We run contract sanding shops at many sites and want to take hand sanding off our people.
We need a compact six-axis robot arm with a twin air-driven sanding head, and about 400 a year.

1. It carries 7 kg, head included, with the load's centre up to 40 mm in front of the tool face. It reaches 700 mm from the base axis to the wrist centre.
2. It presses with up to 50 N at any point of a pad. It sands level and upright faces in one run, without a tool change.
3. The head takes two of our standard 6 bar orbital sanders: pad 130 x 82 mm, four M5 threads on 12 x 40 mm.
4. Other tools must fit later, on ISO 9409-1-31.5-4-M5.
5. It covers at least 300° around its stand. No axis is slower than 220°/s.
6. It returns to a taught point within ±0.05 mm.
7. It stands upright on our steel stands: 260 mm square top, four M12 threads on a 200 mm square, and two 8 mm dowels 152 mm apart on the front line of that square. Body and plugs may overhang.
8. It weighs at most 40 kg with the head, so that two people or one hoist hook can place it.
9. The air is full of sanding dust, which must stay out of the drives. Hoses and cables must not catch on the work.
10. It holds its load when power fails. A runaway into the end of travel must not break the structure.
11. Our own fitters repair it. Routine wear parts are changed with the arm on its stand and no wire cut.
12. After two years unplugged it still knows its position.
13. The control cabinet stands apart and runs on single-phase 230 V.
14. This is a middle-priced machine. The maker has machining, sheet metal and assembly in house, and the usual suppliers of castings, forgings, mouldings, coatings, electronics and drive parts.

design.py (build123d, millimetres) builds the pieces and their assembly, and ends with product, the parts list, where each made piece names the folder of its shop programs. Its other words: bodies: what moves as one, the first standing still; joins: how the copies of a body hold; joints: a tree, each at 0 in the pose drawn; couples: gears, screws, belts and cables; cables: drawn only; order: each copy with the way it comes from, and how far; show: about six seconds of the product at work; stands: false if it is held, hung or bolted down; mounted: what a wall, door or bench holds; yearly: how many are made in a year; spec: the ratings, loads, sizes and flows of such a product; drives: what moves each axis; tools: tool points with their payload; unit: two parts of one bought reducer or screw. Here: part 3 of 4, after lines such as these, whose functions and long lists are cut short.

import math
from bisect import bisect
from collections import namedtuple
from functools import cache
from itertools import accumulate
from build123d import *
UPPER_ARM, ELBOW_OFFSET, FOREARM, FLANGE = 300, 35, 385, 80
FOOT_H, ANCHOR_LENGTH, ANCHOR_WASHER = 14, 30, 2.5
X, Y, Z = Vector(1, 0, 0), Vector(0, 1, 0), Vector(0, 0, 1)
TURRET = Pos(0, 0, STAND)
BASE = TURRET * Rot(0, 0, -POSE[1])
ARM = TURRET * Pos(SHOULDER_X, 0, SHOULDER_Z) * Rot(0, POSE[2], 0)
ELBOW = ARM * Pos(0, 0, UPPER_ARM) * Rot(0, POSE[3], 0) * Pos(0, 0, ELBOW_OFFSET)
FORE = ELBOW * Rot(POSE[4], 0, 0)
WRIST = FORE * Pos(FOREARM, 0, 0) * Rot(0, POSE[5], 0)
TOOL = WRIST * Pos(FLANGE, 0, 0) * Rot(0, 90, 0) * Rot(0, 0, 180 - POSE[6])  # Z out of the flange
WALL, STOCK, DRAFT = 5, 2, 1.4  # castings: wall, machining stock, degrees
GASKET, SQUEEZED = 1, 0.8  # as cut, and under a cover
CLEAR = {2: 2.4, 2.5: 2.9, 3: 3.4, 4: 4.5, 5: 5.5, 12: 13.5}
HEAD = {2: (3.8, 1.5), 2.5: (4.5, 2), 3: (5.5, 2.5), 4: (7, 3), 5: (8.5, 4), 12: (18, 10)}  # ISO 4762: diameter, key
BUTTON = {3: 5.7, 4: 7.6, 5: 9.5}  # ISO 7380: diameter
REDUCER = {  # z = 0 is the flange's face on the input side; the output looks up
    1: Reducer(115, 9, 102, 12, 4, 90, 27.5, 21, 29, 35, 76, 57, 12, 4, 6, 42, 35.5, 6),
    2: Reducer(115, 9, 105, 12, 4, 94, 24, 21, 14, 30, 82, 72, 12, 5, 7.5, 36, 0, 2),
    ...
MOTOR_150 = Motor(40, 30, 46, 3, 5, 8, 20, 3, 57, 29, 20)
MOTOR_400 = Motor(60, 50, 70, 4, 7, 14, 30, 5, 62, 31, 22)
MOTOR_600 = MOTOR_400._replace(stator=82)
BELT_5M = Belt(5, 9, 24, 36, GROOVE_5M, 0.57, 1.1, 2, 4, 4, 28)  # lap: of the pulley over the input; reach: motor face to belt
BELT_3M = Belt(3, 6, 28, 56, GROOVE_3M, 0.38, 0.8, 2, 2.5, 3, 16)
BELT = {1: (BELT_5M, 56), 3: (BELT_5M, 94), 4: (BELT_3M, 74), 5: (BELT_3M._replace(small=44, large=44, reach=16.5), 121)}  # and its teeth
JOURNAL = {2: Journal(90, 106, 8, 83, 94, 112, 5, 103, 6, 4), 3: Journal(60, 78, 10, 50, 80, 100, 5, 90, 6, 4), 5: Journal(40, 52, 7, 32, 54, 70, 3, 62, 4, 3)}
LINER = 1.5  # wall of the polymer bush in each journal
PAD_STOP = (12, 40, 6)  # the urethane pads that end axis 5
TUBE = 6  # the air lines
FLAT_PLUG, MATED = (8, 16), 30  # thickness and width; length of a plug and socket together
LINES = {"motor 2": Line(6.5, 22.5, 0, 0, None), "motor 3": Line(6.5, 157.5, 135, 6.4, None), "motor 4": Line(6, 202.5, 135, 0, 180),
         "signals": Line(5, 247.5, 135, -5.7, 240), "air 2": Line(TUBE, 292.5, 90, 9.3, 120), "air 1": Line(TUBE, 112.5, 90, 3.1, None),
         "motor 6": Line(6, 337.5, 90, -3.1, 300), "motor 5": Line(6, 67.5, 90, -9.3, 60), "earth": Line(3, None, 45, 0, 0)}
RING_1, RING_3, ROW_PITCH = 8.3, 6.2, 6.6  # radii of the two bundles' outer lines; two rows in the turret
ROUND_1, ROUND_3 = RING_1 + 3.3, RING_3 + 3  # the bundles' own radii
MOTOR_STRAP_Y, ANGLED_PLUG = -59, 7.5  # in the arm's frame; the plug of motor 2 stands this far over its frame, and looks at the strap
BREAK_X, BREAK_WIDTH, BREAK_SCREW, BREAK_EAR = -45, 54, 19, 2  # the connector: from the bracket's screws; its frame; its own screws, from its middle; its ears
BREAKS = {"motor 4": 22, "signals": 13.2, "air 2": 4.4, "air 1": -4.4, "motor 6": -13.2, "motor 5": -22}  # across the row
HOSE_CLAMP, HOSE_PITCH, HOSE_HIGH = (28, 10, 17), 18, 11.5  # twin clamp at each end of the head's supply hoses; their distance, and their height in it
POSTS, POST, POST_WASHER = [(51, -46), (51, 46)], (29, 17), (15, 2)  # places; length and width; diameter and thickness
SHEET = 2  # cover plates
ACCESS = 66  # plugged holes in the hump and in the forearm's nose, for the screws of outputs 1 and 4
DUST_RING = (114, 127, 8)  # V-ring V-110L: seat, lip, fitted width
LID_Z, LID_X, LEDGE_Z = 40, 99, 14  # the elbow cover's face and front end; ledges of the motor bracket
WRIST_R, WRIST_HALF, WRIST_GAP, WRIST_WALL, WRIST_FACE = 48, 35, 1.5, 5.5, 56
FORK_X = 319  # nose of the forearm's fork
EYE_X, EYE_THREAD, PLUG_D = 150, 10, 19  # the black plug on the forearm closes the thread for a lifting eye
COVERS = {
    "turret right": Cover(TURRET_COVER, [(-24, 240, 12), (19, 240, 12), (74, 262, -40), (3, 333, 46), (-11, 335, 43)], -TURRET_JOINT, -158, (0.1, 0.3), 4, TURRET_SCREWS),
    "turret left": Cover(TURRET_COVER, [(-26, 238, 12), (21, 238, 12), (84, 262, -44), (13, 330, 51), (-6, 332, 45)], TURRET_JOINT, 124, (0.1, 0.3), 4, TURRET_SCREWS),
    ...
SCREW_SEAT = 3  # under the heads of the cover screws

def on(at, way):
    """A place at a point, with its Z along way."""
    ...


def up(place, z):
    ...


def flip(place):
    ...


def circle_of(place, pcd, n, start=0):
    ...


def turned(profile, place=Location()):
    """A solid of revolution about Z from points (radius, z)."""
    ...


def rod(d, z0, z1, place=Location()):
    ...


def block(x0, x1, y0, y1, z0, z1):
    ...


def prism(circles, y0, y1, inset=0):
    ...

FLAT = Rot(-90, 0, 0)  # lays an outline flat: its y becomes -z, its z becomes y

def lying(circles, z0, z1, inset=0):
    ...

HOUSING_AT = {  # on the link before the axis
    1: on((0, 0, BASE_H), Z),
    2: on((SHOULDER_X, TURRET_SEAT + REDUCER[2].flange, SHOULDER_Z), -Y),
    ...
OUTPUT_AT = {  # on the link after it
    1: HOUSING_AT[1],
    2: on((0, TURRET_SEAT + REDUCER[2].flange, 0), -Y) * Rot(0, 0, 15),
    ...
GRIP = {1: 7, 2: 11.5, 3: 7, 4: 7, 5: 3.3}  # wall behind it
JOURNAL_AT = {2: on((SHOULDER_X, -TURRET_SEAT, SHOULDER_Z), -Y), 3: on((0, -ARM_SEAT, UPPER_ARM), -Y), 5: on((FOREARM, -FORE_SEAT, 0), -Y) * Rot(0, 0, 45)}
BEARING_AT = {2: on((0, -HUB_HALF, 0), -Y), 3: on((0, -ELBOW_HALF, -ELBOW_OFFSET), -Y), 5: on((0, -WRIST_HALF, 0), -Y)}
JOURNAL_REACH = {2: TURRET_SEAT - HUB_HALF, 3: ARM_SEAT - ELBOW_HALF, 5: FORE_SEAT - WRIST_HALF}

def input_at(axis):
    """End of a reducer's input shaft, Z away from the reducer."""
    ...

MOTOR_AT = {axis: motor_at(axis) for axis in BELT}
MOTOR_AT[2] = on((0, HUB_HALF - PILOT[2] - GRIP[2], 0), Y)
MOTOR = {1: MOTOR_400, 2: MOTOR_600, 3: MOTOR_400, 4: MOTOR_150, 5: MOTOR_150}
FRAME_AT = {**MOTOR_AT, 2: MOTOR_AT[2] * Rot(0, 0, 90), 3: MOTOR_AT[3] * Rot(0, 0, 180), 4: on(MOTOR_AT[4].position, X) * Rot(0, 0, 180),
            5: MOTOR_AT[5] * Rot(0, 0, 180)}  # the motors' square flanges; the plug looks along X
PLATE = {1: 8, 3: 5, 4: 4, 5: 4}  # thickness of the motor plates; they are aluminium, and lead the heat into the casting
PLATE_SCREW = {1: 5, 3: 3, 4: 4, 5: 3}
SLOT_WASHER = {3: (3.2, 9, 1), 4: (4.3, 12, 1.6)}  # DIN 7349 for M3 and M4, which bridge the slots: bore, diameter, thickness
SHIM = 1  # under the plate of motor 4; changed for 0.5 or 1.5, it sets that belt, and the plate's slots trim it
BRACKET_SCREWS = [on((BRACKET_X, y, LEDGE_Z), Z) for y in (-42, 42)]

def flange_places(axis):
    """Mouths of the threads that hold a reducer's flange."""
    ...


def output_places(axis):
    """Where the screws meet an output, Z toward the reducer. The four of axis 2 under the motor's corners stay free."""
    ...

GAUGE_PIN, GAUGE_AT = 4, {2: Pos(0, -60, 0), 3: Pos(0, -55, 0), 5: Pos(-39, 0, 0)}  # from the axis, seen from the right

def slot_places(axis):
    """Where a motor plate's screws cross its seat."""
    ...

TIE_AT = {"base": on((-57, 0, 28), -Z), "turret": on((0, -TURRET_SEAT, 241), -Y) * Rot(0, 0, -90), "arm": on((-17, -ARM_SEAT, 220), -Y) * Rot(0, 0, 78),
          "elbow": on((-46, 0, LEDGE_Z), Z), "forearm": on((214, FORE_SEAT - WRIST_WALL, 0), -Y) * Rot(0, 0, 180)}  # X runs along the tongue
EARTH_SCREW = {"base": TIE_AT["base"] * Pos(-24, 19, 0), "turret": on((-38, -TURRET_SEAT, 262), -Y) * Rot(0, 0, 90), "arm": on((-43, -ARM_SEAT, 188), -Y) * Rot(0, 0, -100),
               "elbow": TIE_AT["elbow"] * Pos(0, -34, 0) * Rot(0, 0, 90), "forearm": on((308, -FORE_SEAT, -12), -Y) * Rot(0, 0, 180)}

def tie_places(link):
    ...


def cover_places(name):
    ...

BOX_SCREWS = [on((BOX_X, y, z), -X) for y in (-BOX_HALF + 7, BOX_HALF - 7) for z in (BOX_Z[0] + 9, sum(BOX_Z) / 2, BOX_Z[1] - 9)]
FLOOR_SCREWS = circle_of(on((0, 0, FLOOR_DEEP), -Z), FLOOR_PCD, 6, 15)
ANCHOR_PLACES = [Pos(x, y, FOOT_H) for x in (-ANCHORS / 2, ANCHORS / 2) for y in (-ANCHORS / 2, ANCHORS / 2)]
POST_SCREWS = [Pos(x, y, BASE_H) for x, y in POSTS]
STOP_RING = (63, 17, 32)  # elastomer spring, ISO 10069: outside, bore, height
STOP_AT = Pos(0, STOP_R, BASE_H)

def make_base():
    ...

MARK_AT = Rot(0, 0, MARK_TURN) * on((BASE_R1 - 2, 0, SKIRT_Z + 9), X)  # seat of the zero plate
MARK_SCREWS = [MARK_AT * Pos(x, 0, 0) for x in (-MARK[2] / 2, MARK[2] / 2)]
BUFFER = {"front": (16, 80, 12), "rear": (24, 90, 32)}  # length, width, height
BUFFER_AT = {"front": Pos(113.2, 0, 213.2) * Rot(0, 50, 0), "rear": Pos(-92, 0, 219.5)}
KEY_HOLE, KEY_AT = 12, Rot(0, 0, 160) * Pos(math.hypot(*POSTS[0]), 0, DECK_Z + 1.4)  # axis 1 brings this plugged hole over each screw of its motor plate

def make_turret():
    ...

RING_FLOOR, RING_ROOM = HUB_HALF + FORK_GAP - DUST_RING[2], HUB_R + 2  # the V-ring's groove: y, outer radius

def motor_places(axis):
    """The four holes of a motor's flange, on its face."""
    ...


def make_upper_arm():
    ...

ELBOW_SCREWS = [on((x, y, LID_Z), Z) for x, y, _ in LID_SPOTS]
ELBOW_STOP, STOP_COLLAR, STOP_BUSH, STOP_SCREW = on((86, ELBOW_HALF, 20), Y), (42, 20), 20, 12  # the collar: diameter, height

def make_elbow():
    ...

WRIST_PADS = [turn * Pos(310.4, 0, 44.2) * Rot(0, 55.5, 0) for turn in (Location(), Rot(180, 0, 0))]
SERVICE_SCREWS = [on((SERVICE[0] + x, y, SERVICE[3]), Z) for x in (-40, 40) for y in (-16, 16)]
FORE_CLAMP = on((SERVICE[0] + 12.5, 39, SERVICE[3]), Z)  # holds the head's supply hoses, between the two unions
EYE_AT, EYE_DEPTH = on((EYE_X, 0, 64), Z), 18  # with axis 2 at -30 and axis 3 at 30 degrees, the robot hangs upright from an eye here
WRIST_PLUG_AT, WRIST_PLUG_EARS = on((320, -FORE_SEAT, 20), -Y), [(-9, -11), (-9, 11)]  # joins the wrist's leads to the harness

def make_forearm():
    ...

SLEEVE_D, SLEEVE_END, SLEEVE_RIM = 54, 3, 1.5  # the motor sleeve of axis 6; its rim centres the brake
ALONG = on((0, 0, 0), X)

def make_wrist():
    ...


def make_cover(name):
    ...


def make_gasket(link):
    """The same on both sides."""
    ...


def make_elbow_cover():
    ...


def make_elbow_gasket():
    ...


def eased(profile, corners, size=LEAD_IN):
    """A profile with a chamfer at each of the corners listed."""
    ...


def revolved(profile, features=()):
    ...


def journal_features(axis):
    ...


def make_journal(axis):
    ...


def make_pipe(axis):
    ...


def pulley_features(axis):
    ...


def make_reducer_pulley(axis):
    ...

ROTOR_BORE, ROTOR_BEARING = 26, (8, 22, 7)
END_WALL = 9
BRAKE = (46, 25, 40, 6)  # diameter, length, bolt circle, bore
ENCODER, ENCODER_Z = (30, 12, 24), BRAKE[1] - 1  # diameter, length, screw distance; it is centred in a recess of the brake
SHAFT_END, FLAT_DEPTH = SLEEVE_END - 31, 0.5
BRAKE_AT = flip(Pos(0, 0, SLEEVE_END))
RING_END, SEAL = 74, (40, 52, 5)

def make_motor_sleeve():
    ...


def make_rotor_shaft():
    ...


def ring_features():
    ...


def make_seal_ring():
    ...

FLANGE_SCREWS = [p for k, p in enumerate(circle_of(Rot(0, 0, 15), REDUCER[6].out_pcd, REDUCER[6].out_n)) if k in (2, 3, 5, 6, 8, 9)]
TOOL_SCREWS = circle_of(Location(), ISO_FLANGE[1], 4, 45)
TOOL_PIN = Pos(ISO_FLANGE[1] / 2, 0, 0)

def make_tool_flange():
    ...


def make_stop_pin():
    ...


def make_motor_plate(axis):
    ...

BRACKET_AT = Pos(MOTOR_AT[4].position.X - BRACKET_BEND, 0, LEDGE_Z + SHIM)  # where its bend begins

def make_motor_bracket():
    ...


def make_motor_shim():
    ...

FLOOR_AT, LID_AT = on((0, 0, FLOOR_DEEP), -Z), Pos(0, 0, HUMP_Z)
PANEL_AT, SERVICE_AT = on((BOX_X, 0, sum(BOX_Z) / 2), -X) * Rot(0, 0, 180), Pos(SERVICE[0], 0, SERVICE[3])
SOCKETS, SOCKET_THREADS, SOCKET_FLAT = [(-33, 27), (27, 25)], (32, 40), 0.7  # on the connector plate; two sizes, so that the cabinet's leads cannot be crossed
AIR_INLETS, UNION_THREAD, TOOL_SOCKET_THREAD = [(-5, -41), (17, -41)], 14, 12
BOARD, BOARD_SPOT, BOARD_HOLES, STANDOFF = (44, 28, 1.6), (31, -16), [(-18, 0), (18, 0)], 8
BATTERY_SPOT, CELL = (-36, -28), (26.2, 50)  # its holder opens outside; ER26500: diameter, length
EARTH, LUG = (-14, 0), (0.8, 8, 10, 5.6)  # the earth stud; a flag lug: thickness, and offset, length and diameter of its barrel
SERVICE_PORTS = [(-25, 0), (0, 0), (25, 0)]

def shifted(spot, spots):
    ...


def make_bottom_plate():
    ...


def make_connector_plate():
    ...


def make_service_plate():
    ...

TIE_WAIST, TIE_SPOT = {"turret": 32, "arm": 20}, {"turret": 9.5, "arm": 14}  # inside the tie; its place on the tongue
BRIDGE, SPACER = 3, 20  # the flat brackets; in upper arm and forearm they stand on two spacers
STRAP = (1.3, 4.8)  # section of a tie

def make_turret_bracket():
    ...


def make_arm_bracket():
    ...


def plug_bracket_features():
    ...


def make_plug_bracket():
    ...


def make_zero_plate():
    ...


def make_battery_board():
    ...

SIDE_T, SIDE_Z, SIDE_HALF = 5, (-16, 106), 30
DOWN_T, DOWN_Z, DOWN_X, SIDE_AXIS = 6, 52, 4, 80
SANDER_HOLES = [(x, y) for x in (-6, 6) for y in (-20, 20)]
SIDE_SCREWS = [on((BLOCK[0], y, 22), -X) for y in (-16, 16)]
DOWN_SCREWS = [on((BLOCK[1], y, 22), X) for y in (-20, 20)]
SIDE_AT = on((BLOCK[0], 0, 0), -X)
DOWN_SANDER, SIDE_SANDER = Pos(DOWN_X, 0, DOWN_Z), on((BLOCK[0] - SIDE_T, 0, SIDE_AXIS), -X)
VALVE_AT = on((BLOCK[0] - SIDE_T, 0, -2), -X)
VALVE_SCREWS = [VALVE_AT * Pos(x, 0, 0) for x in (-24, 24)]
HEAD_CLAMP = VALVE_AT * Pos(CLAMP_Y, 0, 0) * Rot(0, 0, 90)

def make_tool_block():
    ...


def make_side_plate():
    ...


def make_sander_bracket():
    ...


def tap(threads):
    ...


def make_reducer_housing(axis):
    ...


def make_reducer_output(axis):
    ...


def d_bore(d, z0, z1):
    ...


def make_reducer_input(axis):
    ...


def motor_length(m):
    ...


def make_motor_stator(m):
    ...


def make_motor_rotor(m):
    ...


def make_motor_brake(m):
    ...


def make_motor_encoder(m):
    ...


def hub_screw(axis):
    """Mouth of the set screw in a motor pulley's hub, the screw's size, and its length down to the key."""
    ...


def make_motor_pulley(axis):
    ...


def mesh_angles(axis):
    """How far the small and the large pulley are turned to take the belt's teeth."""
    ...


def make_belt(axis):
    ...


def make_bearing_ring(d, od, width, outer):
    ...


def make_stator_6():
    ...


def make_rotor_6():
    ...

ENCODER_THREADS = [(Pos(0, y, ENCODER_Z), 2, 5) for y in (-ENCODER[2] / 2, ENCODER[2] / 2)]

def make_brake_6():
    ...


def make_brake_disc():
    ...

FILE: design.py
def make_encoder_6():
    d, length, _ = ENCODER
    with BuildPart() as encoder:
        add([rod(d, ENCODER_Z, ENCODER_Z + 3), rod(19, ENCODER_Z, ENCODER_Z + length)])
        add([rod(13, ENCODER_Z, ENCODER_Z + length - 3), *[rod(CLEAR[2], 0, 3, p) for p, _, _ in ENCODER_THREADS]], mode=Mode.SUBTRACT)
    return encoder.part


def make_encoder_hub():
    end = SLEEVE_END - SHAFT_END
    with BuildPart() as hub:
        add(rod(12, ENCODER_Z + 0.2, end + 1.5))
        add(d_bore(BRAKE[3], ENCODER_Z, end), mode=Mode.SUBTRACT)
    return hub.part


LEAD_R, LEAD_SIDE, LEAD_BAND = 24.6, 2.8, (2.5, 6, 0.5)  # the wrist's leads lie this far out and this far apart, along the brake; the band on them: from, to, wall


def make_lead_band():
    (z0, z1, wall), loop = LEAD_BAND, [(0, 0, BRAKE[0] / 2), (-LEAD_R, LEAD_SIDE, 1.05), (-LEAD_R, 0, 1.55), (-LEAD_R, -LEAD_SIDE, 1.05)]
    with BuildPart() as band:
        add(lying(loop, z0, z1, -wall))
        add(lying(loop, z0, z1), mode=Mode.SUBTRACT)
    return band.part


WRIST_PLUG = (MATED, 14, 19)  # the fixed housing, which takes the flat plug of the line


def make_wrist_plug():
    long, wide, high = WRIST_PLUG
    with BuildPart() as plug:
        add(block(-long / 2, long / 2, -wide / 2, wide / 2, 0, high))
        for x, y in WRIST_PLUG_EARS:
            add(block(x - 4, x + 4, 0, y + math.copysign(3.5, y), 0, 3))
            add(rod(CLEAR[3], 0, 3, Pos(x, y, 0)), mode=Mode.SUBTRACT)
    return plug.part


def make_line_connector():
    """A frame with two ears; in it stand a flat plug and socket for each line, and a push-in coupler for each tube."""
    (thick, high), standing = FLAT_PLUG, (Align.CENTER, Align.CENTER, Align.MIN)
    with BuildPart() as row:
        with Locations(*[(0, y) for y in BREAKS.values()]):
            Box(MATED, thick, high, align=standing)
        Box(12, BREAK_WIDTH, high + 1, align=standing)
        Box(2 * BREAK_SCREW + 8, 10, BREAK_EAR, align=standing)
        add([rod(TUBE + 0.05, -MATED, MATED, on((0, BREAKS[name], high / 2), X)) for name in ("air 1", "air 2")], mode=Mode.SUBTRACT)
        with Locations((-BREAK_SCREW, 0), (BREAK_SCREW, 0)):
            Hole(CLEAR[3] / 2)
    return row.part


def make_hose_clamp():
    with BuildPart() as clamp:
        Box(*HOSE_CLAMP, align=(Align.CENTER, Align.CENTER, Align.MIN))
        fillet(clamp.edges().filter_by(Axis.Y).group_by(Axis.Z)[-1], 2)
        add([rod(TUBE, -10, 10, on((side * HOSE_PITCH / 2, 0, HOSE_HIGH), Y)) for side in (-1, 1)], mode=Mode.SUBTRACT)
        Hole(CLEAR[4] / 2)
    return clamp.part


def make_lip_seal():
    """In its free shape: larger than its seat, with the lip smaller than the flange."""
    lip, rim, width = SEAL[0] / 2 - 0.5, SEAL[1] / 2 + 0.15, SEAL[2]
    return revolved([(lip + 1.5, 0), (lip + 2.5, 0), (lip + 2.5, 3.5), (rim - 1.3, 3.5), (rim - 1.3, 0), (rim, 0), (rim, width), (lip + 1, width), (lip, 2.5)])


def make_dust_ring():
    """In its free shape: it is stretched over the hub, and its lip presses on the turret's cheek."""
    seat, lip, wide = DUST_RING[0] / 2, DUST_RING[1] / 2, DUST_RING[2]
    bore, free = seat - 1.3, wide + 1.5
    return revolved([(bore, 0), (seat + 6, 0), (seat + 6, wide - 3.5), (seat + 3, wide - 3), (lip, free - 1.5), (lip, free), (lip - 2.5, free), (bore, wide - 2.5)])


def make_liner(axis):
    """z = 0 is the journal's outer face."""
    j = JOURNAL[axis]
    r, end = j.bore / 2, -j.thick - JOURNAL_REACH[axis] - j.width
    return revolved(eased([(r - LINER, end), (r, end), (r, 0), (r + 3, 0), (r + 3, LINER), (r - LINER, LINER)], (0, 5), 1))


def make_plug(d, lip, wall):
    """In its free shape: 3 in 100 over its hole, with a barb behind the wall."""
    r, end = 0.515 * d, -wall - 3
    return revolved([(0, 1.5), (lip / 2 - 1, 1.5), (lip / 2, 0), (r, 0), (r, -wall), (r + 0.7, -wall), (r - 1, end), (r - 3.2, end), (r - 3.2, 0), (0, 0)])


def make_gauge_plug():
    """In its free shape: its two ribs are a fifth over its hole. Its head is gripped to pull it out for mastering."""
    stem, rib, end = GAUGE_PIN / 2, 0.6 * GAUGE_PIN, 0.5 - WRIST_WALL
    ribs = [point for z in (end + 0.8, end + 2.8) for point in ((stem, z), (rib, z + 0.6), (rib, z + 1.4), (stem, z + 1.4))]
    return revolved([(0, end), (stem - 0.5, end), *ribs, (stem, 0), (3.5, 0), (3.5, 3), (0, 3)])


def make_eye_plug():
    return revolved([(0, -8), (EYE_THREAD / 2, -8), (EYE_THREAD / 2, 0), (PLUG_D / 2, 0), (PLUG_D / 2 - 1, 1.5), (0, 1.5)])


def make_stop_ring():
    """In its free shape: larger than its cup."""
    r, bore, high = STOP_RING[0] / 2 + 0.3, STOP_RING[1] / 2, STOP_RING[2]
    return revolved([(bore, -high), (r, -high), (r, 0), (bore, 0)])


def make_stop_pad(size):
    with BuildPart() as pad:
        Box(*size, align=(Align.CENTER, Align.CENTER, Align.MIN))
    return pad.part


def make_stop_collar():
    bore, r, high = STOP_SCREW / 2 + 0.1, STOP_COLLAR[0] / 2, STOP_COLLAR[1]
    return revolved(eased([(bore, 0), (STOP_BUSH / 2, 0), (STOP_BUSH / 2, 0.5), (r, 0.5), (r, high), (bore, high)], (3, 4)))


def hexagon(across, z0, z1):
    return Solid.extrude(Face(Wire.make_polygon([(X * across / math.sqrt(3)).rotate(Axis.Z, 60 * k) + Z * z0 for k in range(6)])), Z * (z1 - z0))


def make_nut(m, across, high):
    with BuildPart() as nut:
        add(hexagon(across, 0, high))
        Hole(m / 2)
    return nut.part


def socket_flat(m, deep):
    return block(-m, SOCKET_FLAT - m / 2, -m, m, -deep, 0)


def make_socket(m, high, deep):
    """A round panel socket: its flange lies on z = 0, and its thread goes through the panel."""
    with BuildPart() as socket:
        add([hexagon(m + 5, 0, 3), rod(m, -deep, high), rod(m + 2, high - 4, high)])
        add(rod(m - 4, 4, high), mode=Mode.SUBTRACT)
        add(block(m / 2 - 3.2, m / 2 - 1, -1, 1, 4, high))  # key
        add(socket_flat(m, deep), mode=Mode.SUBTRACT)
    return socket.part


BEHIND, PROUD = 20, 22  # of the harness sockets, from the connector plate's inner face


def make_harness_socket(m):
    """It comes through the plate from inside, and its nut is outside: the plate lifts off, and the harness stays whole."""
    with BuildPart() as socket:
        add([hexagon(m + 5, -3, 0), rod(m, -BEHIND, PROUD)])
        add(rod(m - 4, 6, PROUD), mode=Mode.SUBTRACT)
        add(block(m / 2 - 3.2, m / 2 - 1, -1, 1, 6, PROUD))  # key
        add(up(Location(), PROUD) * socket_flat(m, PROUD), mode=Mode.SUBTRACT)
    return socket.part


INLET = (8, 18)  # behind and in front of the same face


def make_air_inlet():
    """Fitted from inside, like the harness sockets."""
    with BuildPart() as inlet:
        add([hexagon(17, -4, 0), rod(UNION_THREAD, -INLET[0], INLET[1])])
        Hole(TUBE / 2 + 0.05)
    return inlet.part


UNION = (10, 9.5, 19)  # below the flange, height of the outlet, its reach


def make_air_union():
    deep, high, reach = UNION
    with BuildPart() as union:
        add([hexagon(17, 0, 3), rod(UNION_THREAD, -deep, 0), rod(12.5, 3, high + 6.5), rod(11.6, 0, reach, on((0, 0, high), Y))])
        add([rod(TUBE + 0.1, -deep, high + 3.5), rod(TUBE + 0.05, 0, reach, on((0, 0, high), Y))], mode=Mode.SUBTRACT)
    return union.part


def make_stud(m, length):
    return revolved(eased([(0, 0), (m / 2, 0), (m / 2, length), (0, length)], (2,), 0.12 * m))


def make_earth_lug():
    """The barrel lies along X, and takes a wire at each end."""
    t, offset, length, d = LUG
    with BuildPart() as lug:
        add([rod(8, 0, t), block(-3, 3, 0, offset, 0, t), rod(d, -length / 2, length / 2, on((0, offset, d / 2 + 0.1), X))])
        add(rod(4.3, 0, t), mode=Mode.SUBTRACT)
    return lug.part


HOLDER = (SOCKET_THREADS[0], 12, 45)  # the cell's holder: thread, height outside the plate, depth behind
CELL_Z = 4 - HOLDER[2]


def make_battery_holder():
    m, high, deep = HOLDER
    with BuildPart() as holder:
        add([hexagon(m + 4, 0, 3), rod(m, -deep, high)])
        add([rod(CELL[0] + 0.6, CELL_Z, high), socket_flat(m, deep)], mode=Mode.SUBTRACT)
    return holder.part


def make_battery_cap():
    """Its middle bears on the cell."""
    r, high, top = HOLDER[0] / 2, HOLDER[1], CELL_Z + CELL[1]
    return revolved(eased([(0, top), (5, top), (5, high), (r, high), (r, 4), (r + 2, 4), (r + 2, high + 3), (0, high + 3)], (6,), 1))


def make_battery():
    return revolved(eased([(0, 0), (CELL[0] / 2, 0), (CELL[0] / 2, CELL[1]), (0, CELL[1])], (1, 2)))


def tie(loop, turn=0):
    """A tie closed round circles (y, z, radius); X runs along the cables, and its head lies under the first two, or is turned from there."""
    (t, wide), (_, z, r) = STRAP, loop[0]
    with BuildPart() as strap:
        add(prism(loop, -wide / 2, wide / 2, -t).moved(Rot(0, 0, 90)))
        add(prism(loop, -wide / 2, wide / 2).moved(Rot(0, 0, 90)), mode=Mode.SUBTRACT)
        add(block(-4, 4, -4, 4, z - r - 5, z - r - 0.5).moved(Rot(turn, 0, 0)))
    return strap.part


def tongue_edges(link, t):
    return [(side * TIE_WAIST[link] / 2, -t / 2, t / 2) for side in (-1, 1)]


def make_cable_tie(radius):
    """Round a flat bracket's tongue, which lies under z = 0, and the harness on it."""
    return tie([*tongue_edges("arm", BRIDGE), (0, radius, radius + 0.1)])


def make_turret_tie():
    r = ROW_PITCH / 2
    return tie([*tongue_edges("turret", SHEET), (3 * r, 3 * r, r + 0.1), (-3 * r, 3 * r, r + 0.1)])


def on_motor_2(name):
    """Where a line lies on the brake of motor 2: x and z in the arm's frame."""
    line = LINES[name]
    across = MOTOR_600.frame if line.flat % 90 == 0 else MOTOR_600.pcd - HEAD[4][0] - 1.2
    return tuple(Vector((across + line.d) / 2 + 0.1, line.along).rotate(Axis.Z, line.flat))[:2]

def make_motor_strap():
    """Holds the harness on the brake of motor 2, so that it turns with the arm, clear of the journal's liner. The motor's own line passes it twice."""
    side, half = MOTOR_600.frame / 2, (MOTOR_600.pcd - HEAD[4][0] - 1.2) / math.sqrt(2) - MOTOR_600.frame / 2
    own, *lines = [(*on_motor_2(name), LINES[name].d / 2 + 0.1) for name in ("motor 2", "earth", "motor 5", "air 2", "signals", "motor 4", "motor 3")]
    back = (0, -own[0], own[2])
    return tie([(-half, -side, 0.02), back, (half, -side, 0.02), (side, -half, 0.02), own, (side, half, 0.02), *lines, (-side, -half, 0.02)], -90)


def make_spacer():
    return revolved([(2.15, 0), (4, 0), (4, SPACER), (2.15, SPACER)])


def make_standoff():
    return revolved([(1.5, 0), (2.1, 0), (2.1, STANDOFF), (1.5, STANDOFF)])


SANDER = (62, 36, 58, 68, 81)  # motor's diameter; ends of motor, shroud, platen and pad
PAD_SIZE, SPONGE = (130, 82), 36
SANDER_THREADS = [(flip(Pos(*p)), 5, 9) for p in SANDER_HOLES]
INLET_Z, INLET_Y = 26, 42
# The sander's parts screw together: place, diameter, depth, pitch
NOSE, SPINDLE = (flip(Pos(0, 0, SANDER[1])), 50, 6, 1.5), (Pos(0, 0, SANDER[2]), 8, 8, 1)
PORT, OUTLET = (on((0, SANDER[0] / 2, INLET_Z), Y), 10, 7, 1), (on((13, INLET_Y, INLET_Z), X), 10, 7, 1)
KNOB = (Pos(0, SANDER[0] / 2 + 11, 46), 6, 8, 0.75)


def stub(place, d, depth, _pitch):
    return rod(d, -depth, 0, place)


def make_sander_motor():
    with BuildPart() as motor:
        add(rod(SANDER[0], 0, SANDER[1]))
        fillet(motor.edges().group_by(Axis.Z)[0], 5)
        tap(SANDER_THREADS)
        add(stub(*NOSE))
        add(stub(*PORT), mode=Mode.SUBTRACT)
    return motor.part


def make_sander_shroud():
    with BuildPart() as shroud:
        with BuildSketch(Plane.XY.offset(SANDER[1])):
            RectangleRounded(72, 66, 26)
        extrude(amount=SANDER[2] - SANDER[1])
        fillet(shroud.edges().group_by(Axis.Z)[0], 7)
        add([stub(*NOSE), stub(*SPINDLE)], mode=Mode.SUBTRACT)
    return shroud.part


def make_sander_pad():
    with BuildPart() as pad:
        with BuildSketch(Plane.XY.offset(SANDER[3])):
            RectangleRounded(*PAD_SIZE, 10)
        extrude(amount=SANDER[4] - SANDER[3])
        chamfer(pad.edges().group_by(Axis.Z)[0], 8)
        with BuildSketch(Plane.XY.offset(SANDER[2])):
            RectangleRounded(88, 62, 8)
        extrude(amount=SANDER[3] - SANDER[2])
        add(stub(*SPINDLE))
    return pad.part


def make_sponge():
    with BuildPart() as sponge:
        with BuildSketch(Plane.XY.offset(SANDER[4])):
            RectangleRounded(PAD_SIZE[0], PAD_SIZE[1] + 2, 4)
        extrude(amount=SPONGE)
    return sponge.part


def make_inlet_elbow():
    with BuildPart() as elbow:
        add([rod(13, SANDER[0] / 2, INLET_Y, on((0, 0, INLET_Z), Y)), hexagon(16, -6, 13).moved(on((0, INLET_Y, INLET_Z), X)), stub(*PORT)])
        add(stub(*OUTLET), mode=Mode.SUBTRACT)
    return elbow.part


def make_regulator():
    along = on((0, INLET_Y, INLET_Z), X)
    with BuildPart() as regulator:
        add(turned(eased([(0, 13), (10, 13), (10, 26), (8, 26), (8, 44), (10, 44), (10, 66), (6, 72), (0, 72)], (1, 2, 5), 1.5), along))
        add([rod(13, INLET_Z - 19, INLET_Z, Pos(55, INLET_Y, 0)), block(20, 37, INLET_Y - 4, INLET_Y + 4, INLET_Z - 13, INLET_Z), stub(*OUTLET)])
    return regulator.part


def make_throttle():
    with BuildPart() as throttle:
        add([rod(20, -40, -12, KNOB[0]), rod(16, -12, 0, KNOB[0]), rod(13, 0, 11, PORT[0]), stub(*PORT)])
        add(stub(*KNOB), mode=Mode.SUBTRACT)
    return throttle.part


def make_throttle_knob():
    with BuildPart() as knob:
        add([turned(eased([(0, 0), (8, 0), (8, 12), (0, 12)], (2,), 2), KNOB[0]), stub(*KNOB)])
    return knob.part


VALVE = (38, 26, 50)
VALVE_SETTERS = [on((VALVE[0] / 2, y, z), X) for y, z in ((7.5, 27), (-1, 42))]  # slotted heads of the flow controls


def make_valve():
    wide, high, long = VALVE
    with BuildPart() as valve:
        add([block(-29, 29, -high / 2, high / 2, 0, 4), block(-wide / 2, wide / 2, -high / 2, high / 2, 4, long)])
        add([block(-wide, wide, -high, high, z, z + 1.5) - block(1 - wide / 2, wide / 2 - 1, 1 - high / 2, high / 2 - 1, z, z + 1.5) for z in (19, 34)], mode=Mode.SUBTRACT)
        add([rod(CLEAR[4], 0, 4, VALVE_AT.inverse() * p) for p in VALVE_SCREWS], mode=Mode.SUBTRACT)
        add([rod(7, 0, 1.2, p) - block(-4, 4, -0.5, 0.5, 0.2, 1.2).moved(p) for p in VALVE_SETTERS])
    return valve.part


def make_screw(name):
    """ISO 4762 cap screws, ISO 7380 button screws and ISO 4026 set screws."""
    standard, size = name.split()
    m, length = (float(v) for v in size[1:].split("x"))
    (d, key), dome = HEAD[m], BUTTON.get(m, 0) / 2
    head = {"ISO4762": [(d / 2, 0), (d / 2, 0.9 * m), (0.45 * d, m), (0, m)], "ISO4026": [(0, 0)],
            "ISO7380": [(dome, 0), (dome, 0.08 * m), (0.9 * dome, 0.22 * m), (0.42 * m, 0.55 * m), (0, 0.55 * m)]}[standard]
    top, key = head[-1][1], key if standard == "ISO4762" else key - (0.5 if standard == "ISO7380" and m < 5 else 1)
    with BuildPart() as screw:
        add(turned([(0, -length), (0.38 * m, -length), (m / 2, 0.12 * m - length), (m / 2, 0), *head]))
        add(hexagon(key, top - 0.45 * m, top), mode=Mode.SUBTRACT)
    return screw.part


def make_washer(bore, d, thick):
    return revolved([(bore / 2, 0), (d / 2, 0), (d / 2, thick), (bore / 2, thick)])


def make_dowel():
    return revolved(eased([(0, 0), (2.5, 0), (2.5, 10), (0, 10)], (1, 2)))


# ================================================================ assembly
LINK = {0: BASE, 1: TURRET, 2: ARM, 3: ELBOW, 4: FORE, 5: WRIST, 6: TOOL}  # axis n turns link n on link n - 1
BODY = {0: "base", 1: "turret", 2: "upper arm", 3: "elbow", 4: "forearm", 5: "wrist", 6: "flange"}
COVER_LINK = {"turret": 1, "arm": 2, "forearm": 4}
CARTRIDGE = WRIST * ALONG
HOUSING = {n: LINK[n - 1] * HOUSING_AT[n] for n in REDUCER}
OUTPUT = {n: LINK[n] * OUTPUT_AT[n] for n in REDUCER}
CARRIER = {1: 0, 2: 2, 3: 2, 4: 3, 5: 4}  # the link that carries each housed motor
CASE = {n: LINK[CARRIER[n]] * FRAME_AT[n] for n in MOTOR}
RUN = {n: LINK[CARRIER[n]] * MOTOR_AT[n] for n in MOTOR}
ROTOR = {n: RUN[n] * Rot(0, 0, mesh_angles(n)[0] if n in BELT else 0) for n in MOTOR}
PULLEY = {n: Plane((LINK[n - 1] * input_at(n)).position, x_dir=Plane(RUN[n] * Rot(0, 0, mesh_angles(n)[1])).x_dir, z_dir=Plane(LINK[n - 1] * input_at(n)).z_dir).location for n in BELT}
INPUT = {**{n: up(flip(PULLEY[n]), REDUCER[n].depth + REDUCER[n].stub) for n in BELT}, 2: OUTPUT[2] * Rot(0, 0, -15), 6: HOUSING[6]}
BEARING = {n: up(LINK[n] * BEARING_AT[n], -JOURNAL[n].width) for n in JOURNAL}
PANEL, TOP = BASE * PANEL_AT, FORE * SERVICE_AT
BOARD_AT = PANEL * Pos(*BOARD_SPOT, SHEET - STANDOFF - BOARD[2])
BATTERY_AT = PANEL * Pos(*BATTERY_SPOT, SHEET)
PANEL_LUG = flip(PANEL_AT * Pos(*EARTH, 0) * Rot(0, 0, 90))
EARTH_AT = BASE * PANEL_LUG
SECOND_LUG = Pos(0, 0, LUG[0]) * Rot(0, 0, 180)  # on the stud and on the elbow's screw, so that the wires through the belts of axes 1 and 4 come free
TIED = {"base": 0, "turret": 1, "arm": 2, "elbow": 3, "forearm": 4}  # the links with a harness bracket and an earth screw
LIFT = {"arm": SPACER, "base": 0, "elbow": 0, "forearm": SPACER}  # of the flat brackets
# The face of each tongue that the harness lies on, at the tie.
SADDLE = {link: (up(TIE_AT[link], lift + BRIDGE) if lift else flip(TIE_AT[link])) * Pos(TIE_SPOT["arm"], 0, 0) for link, lift in LIFT.items()}
SADDLE["turret"] = TIE_AT["turret"] * Pos(2 * SHEET, 0, 2 * SHEET + TIE_SPOT["turret"]) * Rot(0, 90, 0)
BREAK_AT = up(TIE_AT["arm"], SPACER + BRIDGE) * Pos(BREAK_X, 0, 0)
SOCKET_AT, INLET_AT = ([PANEL * Pos(*p) for p in spots] for spots in (SOCKETS, AIR_INLETS))
UNION_AT = [TOP * Pos(*p, SHEET) for p in SERVICE_PORTS[1:]]
CLAMP_AT = [FORE * FORE_CLAMP, TOOL * HEAD_CLAMP]
TOOL_SOCKET_AT = TOP * Pos(*SERVICE_PORTS[0], SHEET)
DOWN, SIDE = TOOL * DOWN_SANDER, TOOL * SIDE_SANDER


def cap(m, length):
    return f"ISO4762 M{m}x{length}"


def button(m, length):
    return f"ISO7380 M{m}x{length}"


def heads(frame, places, grip):
    return [frame * up(p, grip) for p in places]


def washer_places(axis):
    """On a motor plate, over its slots."""
    return heads(LINK[axis - 1], BRACKET_SCREWS if axis == 4 else slot_places(axis), PLATE[axis] + SHIM * (axis == 4))


# Cap screws are class 12.9, button screws 10.9. All are set with thread locker, or have a nylon patch where they touch a cover.
# The flat plates and the reducers' flanges are bedded on liquid sealant, which is not drawn
SCREWS = {  # what they hold: size, body, places
    **{f"reducer {n}": (size, BODY[n - 1], heads(LINK[n - 1], flange_places(n), REDUCER[n].flange)) for n, size in {1: cap(4, 20), 2: cap(4, 16), 3: cap(4, 16), 4: cap(4, 14), 5: cap(3, 12)}.items()},
    **{f"output {n}": (size, BODY[n], heads(LINK[n], [flip(p) for p in output_places(n)], GRIP[n])) for n, size in {1: cap(4, 12), 2: cap(5, 18), 3: cap(4, 12), 4: cap(4, 12), 5: cap(3, 8)}.items()},
    **{f"journal {n}": (size, BODY[n - 1], heads(LINK[n - 1] * JOURNAL_AT[n], journal_features(n)[0].places, 0)) for n, size in {2: cap(4, 12), 3: cap(4, 12), 5: cap(3, 8)}.items()},
    **{f"pulley {n}": (size, f"input {n}", heads(PULLEY[n], pulley_features(n)[0].places, 0)) for n, size in {1: cap(3, 8), 3: cap(3, 8), 4: cap(3, 6), 5: cap(3, 6)}.items()},
    **{f"motor {n}": (size, BODY[CARRIER[n]], heads(LINK[CARRIER[n]], [flip(p) for p in motor_places(n)], MOTOR[n].flange)) for n, size in {1: cap(4, 14), 2: cap(4, 16), 3: cap(4, 12), 4: cap(3, 10), 5: cap(3, 10)}.items()},
    **{f"plate {n}": (cap(PLATE_SCREW[n], long), BODY[n - 1], [up(p, SLOT_WASHER[PLATE_SCREW[n]][2]) for p in washer_places(n)]) for n, long in {3: 10, 4: 14, 5: 10}.items()},
    "plate 1": (cap(PLATE_SCREW[1], 70), "base", heads(BASE, POST_SCREWS, POST_WASHER[1])),
    **{f"hub {n}": (f"ISO4026 M{hub_screw(n)[1]}x{hub_screw(n)[2]}", f"rotor {n}", [ROTOR[n] * hub_screw(n)[0]]) for n in BELT},
    **{name: (cap(c.m, 4 + 2 * c.m), BODY[COVER_LINK[name.split()[0]]], heads(LINK[COVER_LINK[name.split()[0]]], cover_places(name), SQUEEZED + SCREW_SEAT)) for name, c in COVERS.items()},
    "turret bracket": (cap(4, 8), "turret", heads(TURRET, tie_places("turret"), SHEET)),
    **{f"{link} bracket": (cap(4, 30 if lift else 10), BODY[TIED[link]], heads(LINK[TIED[link]], tie_places(link), lift + BRIDGE)) for link, lift in LIFT.items()},
    **{f"{link} earth": (cap(4, 8), BODY[n], heads(LINK[n], [EARTH_SCREW[link]], LUG[0] * (1 + (link == "elbow")))) for link, n in TIED.items()},
    "line connector": (button(3, 6), "upper arm", heads(ARM * up(TIE_AT["arm"], SPACER), plug_bracket_features()[0].places, BREAK_EAR)),
    "wrist plug": (cap(3, 8), "forearm", heads(FORE, [WRIST_PLUG_AT * Pos(*p) for p in WRIST_PLUG_EARS], 3)),
    "elbow cover": (cap(4, 10), "elbow", heads(ELBOW, ELBOW_SCREWS, SQUEEZED + SCREW_SEAT)),
    "brake": (cap(3, 30), "wrist", heads(CARTRIDGE * BRAKE_AT, circle_of(Location(), BRAKE[2], 3), BRAKE[1])),
    "encoder": (cap(2, 6), "wrist", heads(CARTRIDGE * BRAKE_AT, [p for p, _, _ in ENCODER_THREADS], 3)),
    "reducer 6": (cap(3, 20), "wrist", heads(CARTRIDGE, ring_features()[0].places, -3)),
    "output 6": (cap(3, 10), "flange", heads(TOOL, FLANGE_SCREWS, -4.5)),
    "bottom plate": (button(4, 8), "base", heads(BASE, FLOOR_SCREWS, SHEET)),
    "connector plate": (button(4, 8), "base", heads(BASE, BOX_SCREWS, SHEET)),
    "stop": (cap(STOP_SCREW, 35), "elbow", heads(ELBOW, [ELBOW_STOP], STOP_COLLAR[1])),
    "board": (button(3, 6), "base", [flip(BOARD_AT * Pos(*p)) for p in BOARD_HOLES]),
    "zero plate": (button(3, 6), "turret", heads(TURRET, MARK_SCREWS, SHEET)),
    "service plate": (button(3, 8), "forearm", heads(FORE, SERVICE_SCREWS, SHEET)),
    "tool block": (cap(5, 16), "flange", heads(TOOL, TOOL_SCREWS, 8)),
    "side plate": (cap(5, 14), "flange", heads(TOOL, SIDE_SCREWS, SIDE_T)),
    "sander bracket": (cap(5, 14), "flange", heads(TOOL, DOWN_SCREWS, DOWN_T)),
    "side sander": (button(5, 12), "flange", heads(SIDE, [p for p, _, _ in SANDER_THREADS], SIDE_T)),
    "down sander": (cap(5, 14), "flange", heads(DOWN, [p for p, _, _ in SANDER_THREADS], DOWN_T)),
    "valve": (cap(4, 10), "flange", heads(TOOL, VALVE_SCREWS, 4)),
    **{f"{BODY[n]} hoses": (cap(4, 25), BODY[n], [up(p, HOSE_CLAMP[2])]) for n, p in zip((4, 6), CLAMP_AT)},
    "anchors": (cap(12, ANCHOR_LENGTH), "base", heads(BASE, ANCHOR_PLACES, ANCHOR_WASHER)),
}


def screw_name(size):
    return {"ISO4762": "Cap screw ", "ISO7380": "Button screw ", "ISO4026": "Set screw "}[size.split()[0]] + size.split()[1]


def screws_of(size):
    screw = make_screw(size)
    return [p * screw for s, _, places in SCREWS.values() if s == size for p in places]


def screws(key):
    """Names of the screws that hold one thing."""
    size, _, places = SCREWS[key]
    keys = list(SCREWS)
    before = sum(len(SCREWS[k][2]) for k in keys[:keys.index(key)] if SCREWS[k][0] == size)
    return [f"{screw_name(size)}-{before + k + 1}" for k in range(len(places))]


def copies(piece, places):
    return [p * piece for p in places]


def gasket_places(link):
    frame, joint = LINK[COVER_LINK[link]], COVERS[f"{link} left"].joint
    return [frame * Pos(0, y, 0) * FLAT.inverse() for y in (-joint, joint + GASKET)]


def liner_place(axis):
    return LINK[axis - 1] * up(JOURNAL_AT[axis], JOURNAL[axis].thick)


def gauge_place(axis):
    return LINK[axis - 1] * on(JOURNAL_AT[axis].position, -Y) * GAUGE_AT[axis]


def pipe_place(axis):
    return up(OUTPUT[axis], REDUCER[axis].out_z)


if __name__ == "__main__":
    assembly = Compound(children=[
        BASE * make_base(),  # Base-1
        TURRET * make_turret(),  # Turret-1
        ARM * make_upper_arm(),  # Upper arm-1
        ELBOW * make_elbow(),  # Elbow housing-1
        FORE * make_forearm(),  # Forearm-1
        WRIST * make_wrist(),  # Wrist housing-1
        TURRET * make_cover("turret right"),  # Turret cover right-1
        TURRET * make_cover("turret left"),  # Turret cover left-1
        ARM * make_cover("arm right"),  # Arm cover right-1
        ARM * make_cover("arm left"),  # Arm cover left-1
        *copies(make_cover("forearm right"), [FORE, flip(FORE)]),  # Forearm cover
        ELBOW * make_elbow_cover(),  # Elbow cover-1
        *copies(make_gasket("turret"), gasket_places("turret")),  # Turret gasket
        *copies(make_gasket("arm"), gasket_places("arm")),  # Arm gasket
        *copies(make_gasket("forearm"), gasket_places("forearm")),  # Forearm gasket
        ELBOW * Pos(0, 0, LID_Z) * make_elbow_gasket(),  # Elbow gasket-1
        HOUSING[1] * make_reducer_housing(1),  # Reducer J1 housing-1
        OUTPUT[1] * make_reducer_output(1),  # Reducer J1 output-1
        INPUT[1] * make_reducer_input(1),  # Reducer J1 input-1
        HOUSING[2] * make_reducer_housing(2),  # Reducer J2 housing-1
        OUTPUT[2] * make_reducer_output(2),  # Reducer J2 output-1
        INPUT[2] * make_reducer_input(2),  # Reducer J2 input-1
        HOUSING[3] * make_reducer_housing(3),  # Reducer J3 housing-1
        OUTPUT[3] * make_reducer_output(3),  # Reducer J3 output-1
        INPUT[3] * make_reducer_input(3),  # Reducer J3 input-1
        HOUSING[4] * make_reducer_housing(4),  # Reducer J4 housing-1
        OUTPUT[4] * make_reducer_output(4),  # Reducer J4 output-1
        INPUT[4] * make_reducer_input(4),  # Reducer J4 input-1
        HOUSING[5] * make_reducer_housing(5),  # Reducer J5 housing-1
        OUTPUT[5] * make_reducer_output(5),  # Reducer J5 output-1
        INPUT[5] * make_reducer_input(5),  # Reducer J5 input-1
        HOUSING[6] * make_reducer_housing(6),  # Reducer J6 housing-1
        OUTPUT[6] * make_reducer_output(6),  # Reducer J6 output-1
        INPUT[6] * make_reducer_input(6),  # Reducer J6 input-1
        *copies(make_motor_stator(MOTOR_400), [CASE[1], CASE[3]]),  # Motor 400 stator
        *copies(make_motor_brake(MOTOR_400), [CASE[1], CASE[3]]),  # Motor 400 brake
        *copies(make_motor_encoder(MOTOR_400), [CASE[1], CASE[3]]),  # Motor 400 encoder
        *copies(make_motor_rotor(MOTOR_400), [ROTOR[1], ROTOR[3]]),  # Motor 400 rotor
        CASE[2] * make_motor_stator(MOTOR_600),  # Motor 600 stator-1
        CASE[2] * make_motor_brake(MOTOR_600),  # Motor 600 brake-1
        CASE[2] * make_motor_encoder(MOTOR_600),  # Motor 600 encoder-1
        ROTOR[2] * make_motor_rotor(MOTOR_600),  # Motor 600 rotor-1
        *copies(make_motor_stator(MOTOR_150), [CASE[4], CASE[5]]),  # Motor 150 stator
        *copies(make_motor_brake(MOTOR_150), [CASE[4], CASE[5]]),  # Motor 150 brake
        *copies(make_motor_encoder(MOTOR_150), [CASE[4], CASE[5]]),  # Motor 150 encoder
        *copies(make_motor_rotor(MOTOR_150), [ROTOR[4], ROTOR[5]]),  # Motor 150 rotor
        *copies(make_motor_pulley(1), [ROTOR[1], ROTOR[3]]),  # Motor pulley 5M
        ROTOR[4] * make_motor_pulley(4),  # Motor pulley 3M-1
        ROTOR[5] * make_motor_pulley(5),  # Motor pulley J5-1
        *copies(make_reducer_pulley(1), [PULLEY[1], PULLEY[3]]),  # Reducer pulley 5M
        PULLEY[4] * make_reducer_pulley(4),  # Reducer pulley J4-1
        PULLEY[5] * make_reducer_pulley(5),  # Reducer pulley 3M-1
        up(RUN[1], BELT_5M.reach) * make_belt(1),  # Belt J1-1
        up(RUN[3], BELT_5M.reach) * make_belt(3),  # Belt J3-1
        up(RUN[4], BELT_3M.reach) * make_belt(4),  # Belt J4-1
        up(RUN[5], BELT[5][0].reach) * make_belt(5),  # Belt J5-1
        RUN[1] * make_motor_plate(1),  # Motor plate J1-1
        *copies(make_washer(5.3, *POST_WASHER), heads(BASE, POST_SCREWS, 0)),  # Plate washer
        RUN[3] * make_motor_plate(3),  # Motor plate J3-1
        ELBOW * BRACKET_AT * make_motor_bracket(),  # Motor plate J4-1
        ELBOW * up(BRACKET_AT, -SHIM) * make_motor_shim(),  # Motor shim-1
        RUN[5] * make_motor_plate(5),  # Motor plate J5-1
        *copies(make_washer(*SLOT_WASHER[3]), washer_places(3) + washer_places(5)),  # Slot washer M3
        *copies(make_washer(*SLOT_WASHER[4]), washer_places(4)),  # Slot washer M4
        LINK[1] * JOURNAL_AT[2] * make_journal(2),  # Journal J2-1
        BEARING[2] * make_bearing_ring(*JOURNAL[2][:3], True),  # Bearing J2 outer ring-1
        BEARING[2] * make_bearing_ring(*JOURNAL[2][:3], False),  # Bearing J2 inner ring-1
        LINK[2] * JOURNAL_AT[3] * make_journal(3),  # Journal J3-1
        BEARING[3] * make_bearing_ring(*JOURNAL[3][:3], True),  # Bearing J3 outer ring-1
        BEARING[3] * make_bearing_ring(*JOURNAL[3][:3], False),  # Bearing J3 inner ring-1
        LINK[4] * JOURNAL_AT[5] * make_journal(5),  # Journal J5-1
        BEARING[5] * make_bearing_ring(*JOURNAL[5][:3], True),  # Bearing J5 outer ring-1
        BEARING[5] * make_bearing_ring(*JOURNAL[5][:3], False),  # Bearing J5 inner ring-1
        pipe_place(1) * make_pipe(1),  # Cable pipe J1-1
        pipe_place(4) * make_pipe(4),  # Cable pipe J4-1
        liner_place(2) * make_liner(2),  # Liner J2-1
        liner_place(3) * make_liner(3),  # Liner J3-1
        liner_place(5) * make_liner(5),  # Liner J5-1
        ARM * on((0, RING_FLOOR, 0), Y) * make_dust_ring(),  # Dust ring-1
        BASE * STOP_AT * make_stop_ring(),  # Stop ring-1
        BASE * STOP_AT * make_stop_pin(),  # Stop pin-1
        TURRET * BUFFER_AT["front"] * make_stop_pad(BUFFER["front"]),  # Front buffer-1
        TURRET * BUFFER_AT["rear"] * make_stop_pad(BUFFER["rear"]),  # Rear buffer-1
        *copies(make_stop_pad(PAD_STOP), heads(FORE, WRIST_PADS, 0)),  # Stop pad
        *copies(make_gauge_plug(), [gauge_place(n) for n in GAUGE_AT]),  # Gauge plug
        TURRET * KEY_AT * make_plug(KEY_HOLE, KEY_HOLE + 4, WALL + 1),  # Key hole plug-1
        ELBOW * ELBOW_STOP * make_stop_collar(),  # Stop collar-1
        CARTRIDGE * make_motor_sleeve(),  # Motor sleeve-1
        CARTRIDGE * make_stator_6(),  # Wrist motor stator-1
        CARTRIDGE * make_rotor_6(),  # Wrist motor rotor-1
        CARTRIDGE * make_rotor_shaft(),  # Rotor shaft-1
        up(CARTRIDGE, SLEEVE_END + END_WALL - ROTOR_BEARING[2]) * make_bearing_ring(*ROTOR_BEARING, True),  # Rotor bearing outer ring-1
        up(CARTRIDGE, SLEEVE_END + END_WALL - ROTOR_BEARING[2]) * make_bearing_ring(*ROTOR_BEARING, False),  # Rotor bearing inner ring-1
        CARTRIDGE * BRAKE_AT * make_brake_6(),  # Wrist brake-1
        CARTRIDGE * BRAKE_AT * make_brake_disc(),  # Wrist brake disc-1
        CARTRIDGE * BRAKE_AT * make_encoder_6(),  # Wrist encoder-1
        CARTRIDGE * BRAKE_AT * make_encoder_hub(),  # Wrist encoder hub-1
        CARTRIDGE * BRAKE_AT * make_lead_band(),  # Lead band-1
        FORE * WRIST_PLUG_AT * make_wrist_plug(),  # Wrist plug-1
        CARTRIDGE * make_seal_ring(),  # Seal ring-1
        up(CARTRIDGE, RING_END - SEAL[2]) * make_lip_seal(),  # Lip seal-1
        TOOL * make_tool_flange(),  # Tool flange-1
        BASE * FLOOR_AT * make_bottom_plate(),  # Bottom plate-1
        PANEL * make_connector_plate(),  # Connector plate-1
        SOCKET_AT[0] * make_harness_socket(SOCKET_THREADS[0]),  # Harness socket-1
        SOCKET_AT[1] * make_harness_socket(SOCKET_THREADS[1]),  # Wrist harness socket-1
        *copies(make_nut(SOCKET_THREADS[0], 36, 5), [up(SOCKET_AT[0], SHEET), up(BATTERY_AT, -SHEET - 5) * Rot(0, 0, 30)]),  # Socket nut
        up(SOCKET_AT[1], SHEET) * make_nut(SOCKET_THREADS[1], 46, 5),  # Wrist socket nut-1
        *copies(make_air_inlet(), INLET_AT),  # Air inlet
        *copies(make_air_union(), UNION_AT),  # Air union
        *copies(make_nut(UNION_THREAD, 17, 4), [*(up(p, SHEET) * Rot(0, 0, 90) for p in INLET_AT), *(up(p, -SHEET - 4) for p in UNION_AT)]),  # Union nut
        *copies(make_hose_clamp(), CLAMP_AT),  # Hose clamp
        TOOL_SOCKET_AT * make_socket(TOOL_SOCKET_THREAD, 14, UNION[0]),  # Tool socket-1
        up(TOOL_SOCKET_AT, -SHEET - 4) * make_nut(TOOL_SOCKET_THREAD, 15, 4),  # Tool socket nut-1
        up(EARTH_AT, -SHEET) * make_stud(4, 10),  # Earth stud-1
        *copies(make_earth_lug(), [EARTH_AT, *(LINK[n] * EARTH_SCREW[link] for link, n in TIED.items()), EARTH_AT * SECOND_LUG, ELBOW * EARTH_SCREW["elbow"] * SECOND_LUG]),  # Earth lug
        up(EARTH_AT, 2 * LUG[0]) * make_nut(4, 7, 3.2),  # Earth nut-1
        *copies(make_standoff(), [flip(PANEL * Pos(*p, SHEET)) for p in shifted(BOARD_SPOT, BOARD_HOLES)]),  # Standoff
        flip(up(BOARD_AT, BOARD[2])) * make_battery_board(),  # Battery board-1
        BATTERY_AT * make_battery_holder(),  # Battery holder-1
        up(BATTERY_AT, CELL_Z) * make_battery(),  # Encoder battery-1
        BATTERY_AT * make_battery_cap(),  # Battery cap-1
        TURRET * LID_AT * make_plug(ACCESS, ACCESS + 4, WALL),  # Harness lid-1
        TURRET * TIE_AT["turret"] * make_turret_bracket(),  # Turret harness bracket-1
        TURRET * SADDLE["turret"] * make_turret_tie(),  # Turret cable tie-1
        *copies(make_spacer(), [*heads(ARM, tie_places("arm"), 0), *heads(FORE, tie_places("forearm"), 0)]),  # Spacer
        *copies(make_arm_bracket(), [LINK[TIED[link]] * up(TIE_AT[link], LIFT[link]) for link in ("base", "elbow", "forearm")]),  # Arm harness bracket
        ARM * up(TIE_AT["arm"], SPACER) * make_plug_bracket(),  # Plug bracket-1
        ARM * BREAK_AT * make_line_connector(),  # Line connector-1
        *copies(make_cable_tie(ROUND_3), [LINK[TIED[link]] * SADDLE[link] for link in ("arm", "elbow", "forearm")]),  # Arm cable tie
        BASE * SADDLE["base"] * make_cable_tie(ROUND_1),  # Base cable tie-1
        ARM * Pos(0, MOTOR_STRAP_Y, 0) * Rot(0, 0, -90) * make_motor_strap(),  # Motor strap-1
        TURRET * MARK_AT * make_zero_plate(),  # Zero plate-1
        TOP * make_service_plate(),  # Service plate-1
        FORE * EYE_AT * make_eye_plug(),  # Eye plug-1

        FORE * on((FORK_X, 0, 0), X) * make_plug(ACCESS, ACCESS + 4, WALL + 0.5),  # Access plug-1
        TOOL * make_tool_block(),  # Tool block-1
        TOOL * up(TOOL_PIN, -5) * make_dowel(),  # Dowel-1
        TOOL * SIDE_AT * make_side_plate(),  # Side plate-1
        TOOL * make_sander_bracket(),  # Sander bracket-1
        *copies(make_sander_motor(), [DOWN, SIDE]),  # Sander motor
        *copies(make_sander_shroud(), [DOWN, SIDE]),  # Sander shroud
        *copies(make_sander_pad(), [DOWN, SIDE]),  # Sander pad
        SIDE * make_sponge(),  # Sanding sponge-1
        DOWN * make_inlet_elbow(),  # Sander inlet-1
        DOWN * make_regulator(),  # Sander regulator-1
        SIDE * make_throttle(),  # Sander throttle-1
        SIDE * make_throttle_knob(),  # Throttle knob-1
        TOOL * VALVE_AT * make_valve(),  # Valve block-1
        *copies(make_washer(13, 24, ANCHOR_WASHER), [BASE * p for p in ANCHOR_PLACES]),  # Anchor washer
        *screws_of("ISO4026 M3x4"),  # Set screw M3x4
        *screws_of("ISO4026 M4x5"),  # Set screw M4x5
        *screws_of("ISO4762 M2x6"),  # Cap screw M2x6
        *screws_of("ISO4762 M3x6"),  # Cap screw M3x6
        *screws_of("ISO4762 M3x8"),  # Cap screw M3x8
        *screws_of("ISO4762 M3x10"),  # Cap screw M3x10
        *screws_of("ISO4762 M3x12"),  # Cap screw M3x12
        *screws_of("ISO4762 M3x20"),  # Cap screw M3x20
        *screws_of("ISO4762 M3x30"),  # Cap screw M3x30
        *screws_of("ISO4762 M4x8"),  # Cap screw M4x8
        *screws_of("ISO4762 M4x10"),  # Cap screw M4x10
        *screws_of("ISO4762 M4x12"),  # Cap screw M4x12
        *screws_of("ISO4762 M4x14"),  # Cap screw M4x14
        *screws_of("ISO4762 M4x16"),  # Cap screw M4x16
        *screws_of("ISO4762 M4x20"),  # Cap screw M4x20
        *screws_of("ISO4762 M4x25"),  # Cap screw M4x25
        *screws_of("ISO4762 M4x30"),  # Cap screw M4x30
        *screws_of("ISO4762 M5x14"),  # Cap screw M5x14
        *screws_of("ISO4762 M5x16"),  # Cap screw M5x16
        *screws_of("ISO4762 M5x18"),  # Cap screw M5x18
        *screws_of("ISO4762 M5x70"),  # Cap screw M5x70
        *screws_of("ISO4762 M12x30"),  # Cap screw M12x30
        *screws_of("ISO4762 M12x35"),  # Cap screw M12x35
        *screws_of("ISO7380 M3x6"),  # Button screw M3x6
        *screws_of("ISO7380 M3x8"),  # Button screw M3x8
        *screws_of("ISO7380 M4x8"),  # Button screw M4x8
        *screws_of("ISO7380 M5x12"),  # Button screw M5x12
    ])


# ================================================================ harness
def cable(d, finish, corners):
    """A cable through corners (link, x, y, z), each in its link's frame and rounded to a little over three diameters."""
    points = [(LINK[n] * Pos(*p)).position for n, *p in corners]
    ways = [(b - a).normalized() for a, b in zip(points, points[1:])]
    through = [[BODY[corners[0][0]], points[0], ways[0]]]
    for (n, *_), p, u, v in zip(corners[1:], points[1:], ways, ways[1:]):
        t = 3.3 * d * math.tan(math.radians(u.get_angle(v)) / 2)
        through += [[BODY[n], p - u * t, u], [BODY[n], p + v * t, v]]
    return {"d": d, "finish": finish, "through": through + [[BODY[corners[-1][0]], points[-1], ways[-1]]]}


def corner(link, place):
    return (link, *place.position)


def beside(spine, offset):
    """The corners of a line that keeps its place in a bundle; spine: the corners of the bundle's middle; offset: at the first, in its frame."""
    points = [(LINK[n] * Pos(*p)).position for n, *p in spine]
    ways = [(b - a).normalized() for a, b in zip(points, points[1:])]
    offset, corners = (LINK[spine[0][0]] * Pos(offset)).position - LINK[spine[0][0]].position, []
    for (n, *_), p, u, v in zip(spine, points, ways[:1] + ways, ways + ways[-1:]):
        shift = offset - u * (offset.dot(u + v) / u.dot(u + v))
        offset = shift - v * shift.dot(v)
        corners.append(corner(n, LINK[n].inverse() * Pos(p + shift)))
    return corners


def from_socket(k, x, y, run):
    """Leaves the back of a socket of the connector plate."""
    return [corner(0, PANEL_AT * Pos(SOCKETS[k][0] + x, SOCKETS[k][1] + y, -BEHIND - z)) for z in (0, run)]


def from_inlet(k, run):
    return [corner(0, PANEL_AT * Pos(*AIR_INLETS[k], -INLET[0] - z)) for z in (0, run)]


def plug(axis, run):
    """Runs into a motor's keyed plug."""
    m = MOTOR[axis]
    return [corner(CARRIER[axis], FRAME_AT[axis] * Pos(m.frame / 2 + x, 0, m.encoder / 2 - motor_length(m))) for x in (run, 0)]


LOOP_Y, ROWS_Z = -118, SADDLE["turret"].position.Z - ROW_PITCH  # under the turret's right cover; between the two rows in its tunnel
BASE_RUN_Z = SADDLE["base"].position.Z + ROUND_1
ARM_RUN = up(SADDLE["arm"], ROUND_3)
ELBOW_RUN_Z, FORE_RUN_Y = SADDLE["elbow"].position.Z - ROUND_3, SADDLE["forearm"].position.Y - ROUND_3
# From the arm's tie through axis 3, round the back of the elbow to its tie, and along axis 4 to the forearm's: 250 and 230 mm of twist.
SPINE = [corner(2, ARM_RUN * Pos(-9, 0, 0)), (2, 0, ARM_RUN.position.Y, UPPER_ARM), (3, 0, -40, -ELBOW_OFFSET), (3, -63, -40, -ELBOW_OFFSET), (3, -63, 0, ELBOW_RUN_Z),
         (3, -20, 0, ELBOW_RUN_Z), (3, 50, 0, 0), (4, 150, 0, 0), (4, 186, FORE_RUN_Y, 0), (4, 204, FORE_RUN_Y, 0)]


def in_ring(angle, radius):
    return Vector() if angle is None else (X * radius).rotate(Axis.Z, angle)


def turret_row(name):
    """Across the tunnel, and over its middle."""
    x, y, _ = in_ring(LINES[name].first, RING_1)
    return (-2.15 * ROW_PITCH, 4.3) if name == "earth" else (math.copysign(ROW_PITCH * (1.5 if abs(x) > RING_1 / 2 else 0.5), x), math.copysign(ROW_PITCH / 2, y))


def up_axis_1(name):
    """Through the base's tie, up the pipe, and in two rows through the tunnel to the turret's tie: 300 mm of twist."""
    (x, y, _), (across, row) = in_ring(LINES[name].first, RING_1), turret_row(name)
    return [(0, -77 - x, y, BASE_RUN_Z - x), (0, x, y, BASE_RUN_Z - x), (1, x, y, ROWS_Z + row), (1, across, -60, ROWS_Z + row), (1, across, LOOP_Y + row, ROWS_Z + row)]


def along_motor_2(name, end):
    x, z = on_motor_2(name)
    return [(2, x, LOOP_Y + turret_row(name)[1], z), (2, x, end, z)]


def round_motor_2():
    """Its own line goes in under the strap with the others, turns in the hub, and comes back under the strap to the plug."""
    r = on_motor_2("motor 2")[0]
    return [*along_motor_2("motor 2", -34), (2, r + 10, 8, -14), (2, 14, 8, -r - 10), (2, 0, -34, -r), (2, 0, MOTOR_AT[2].position.Y - motor_length(MOTOR_600) + (MOTOR_600.encoder + FLAT_PLUG[1]) / 2, -r)]
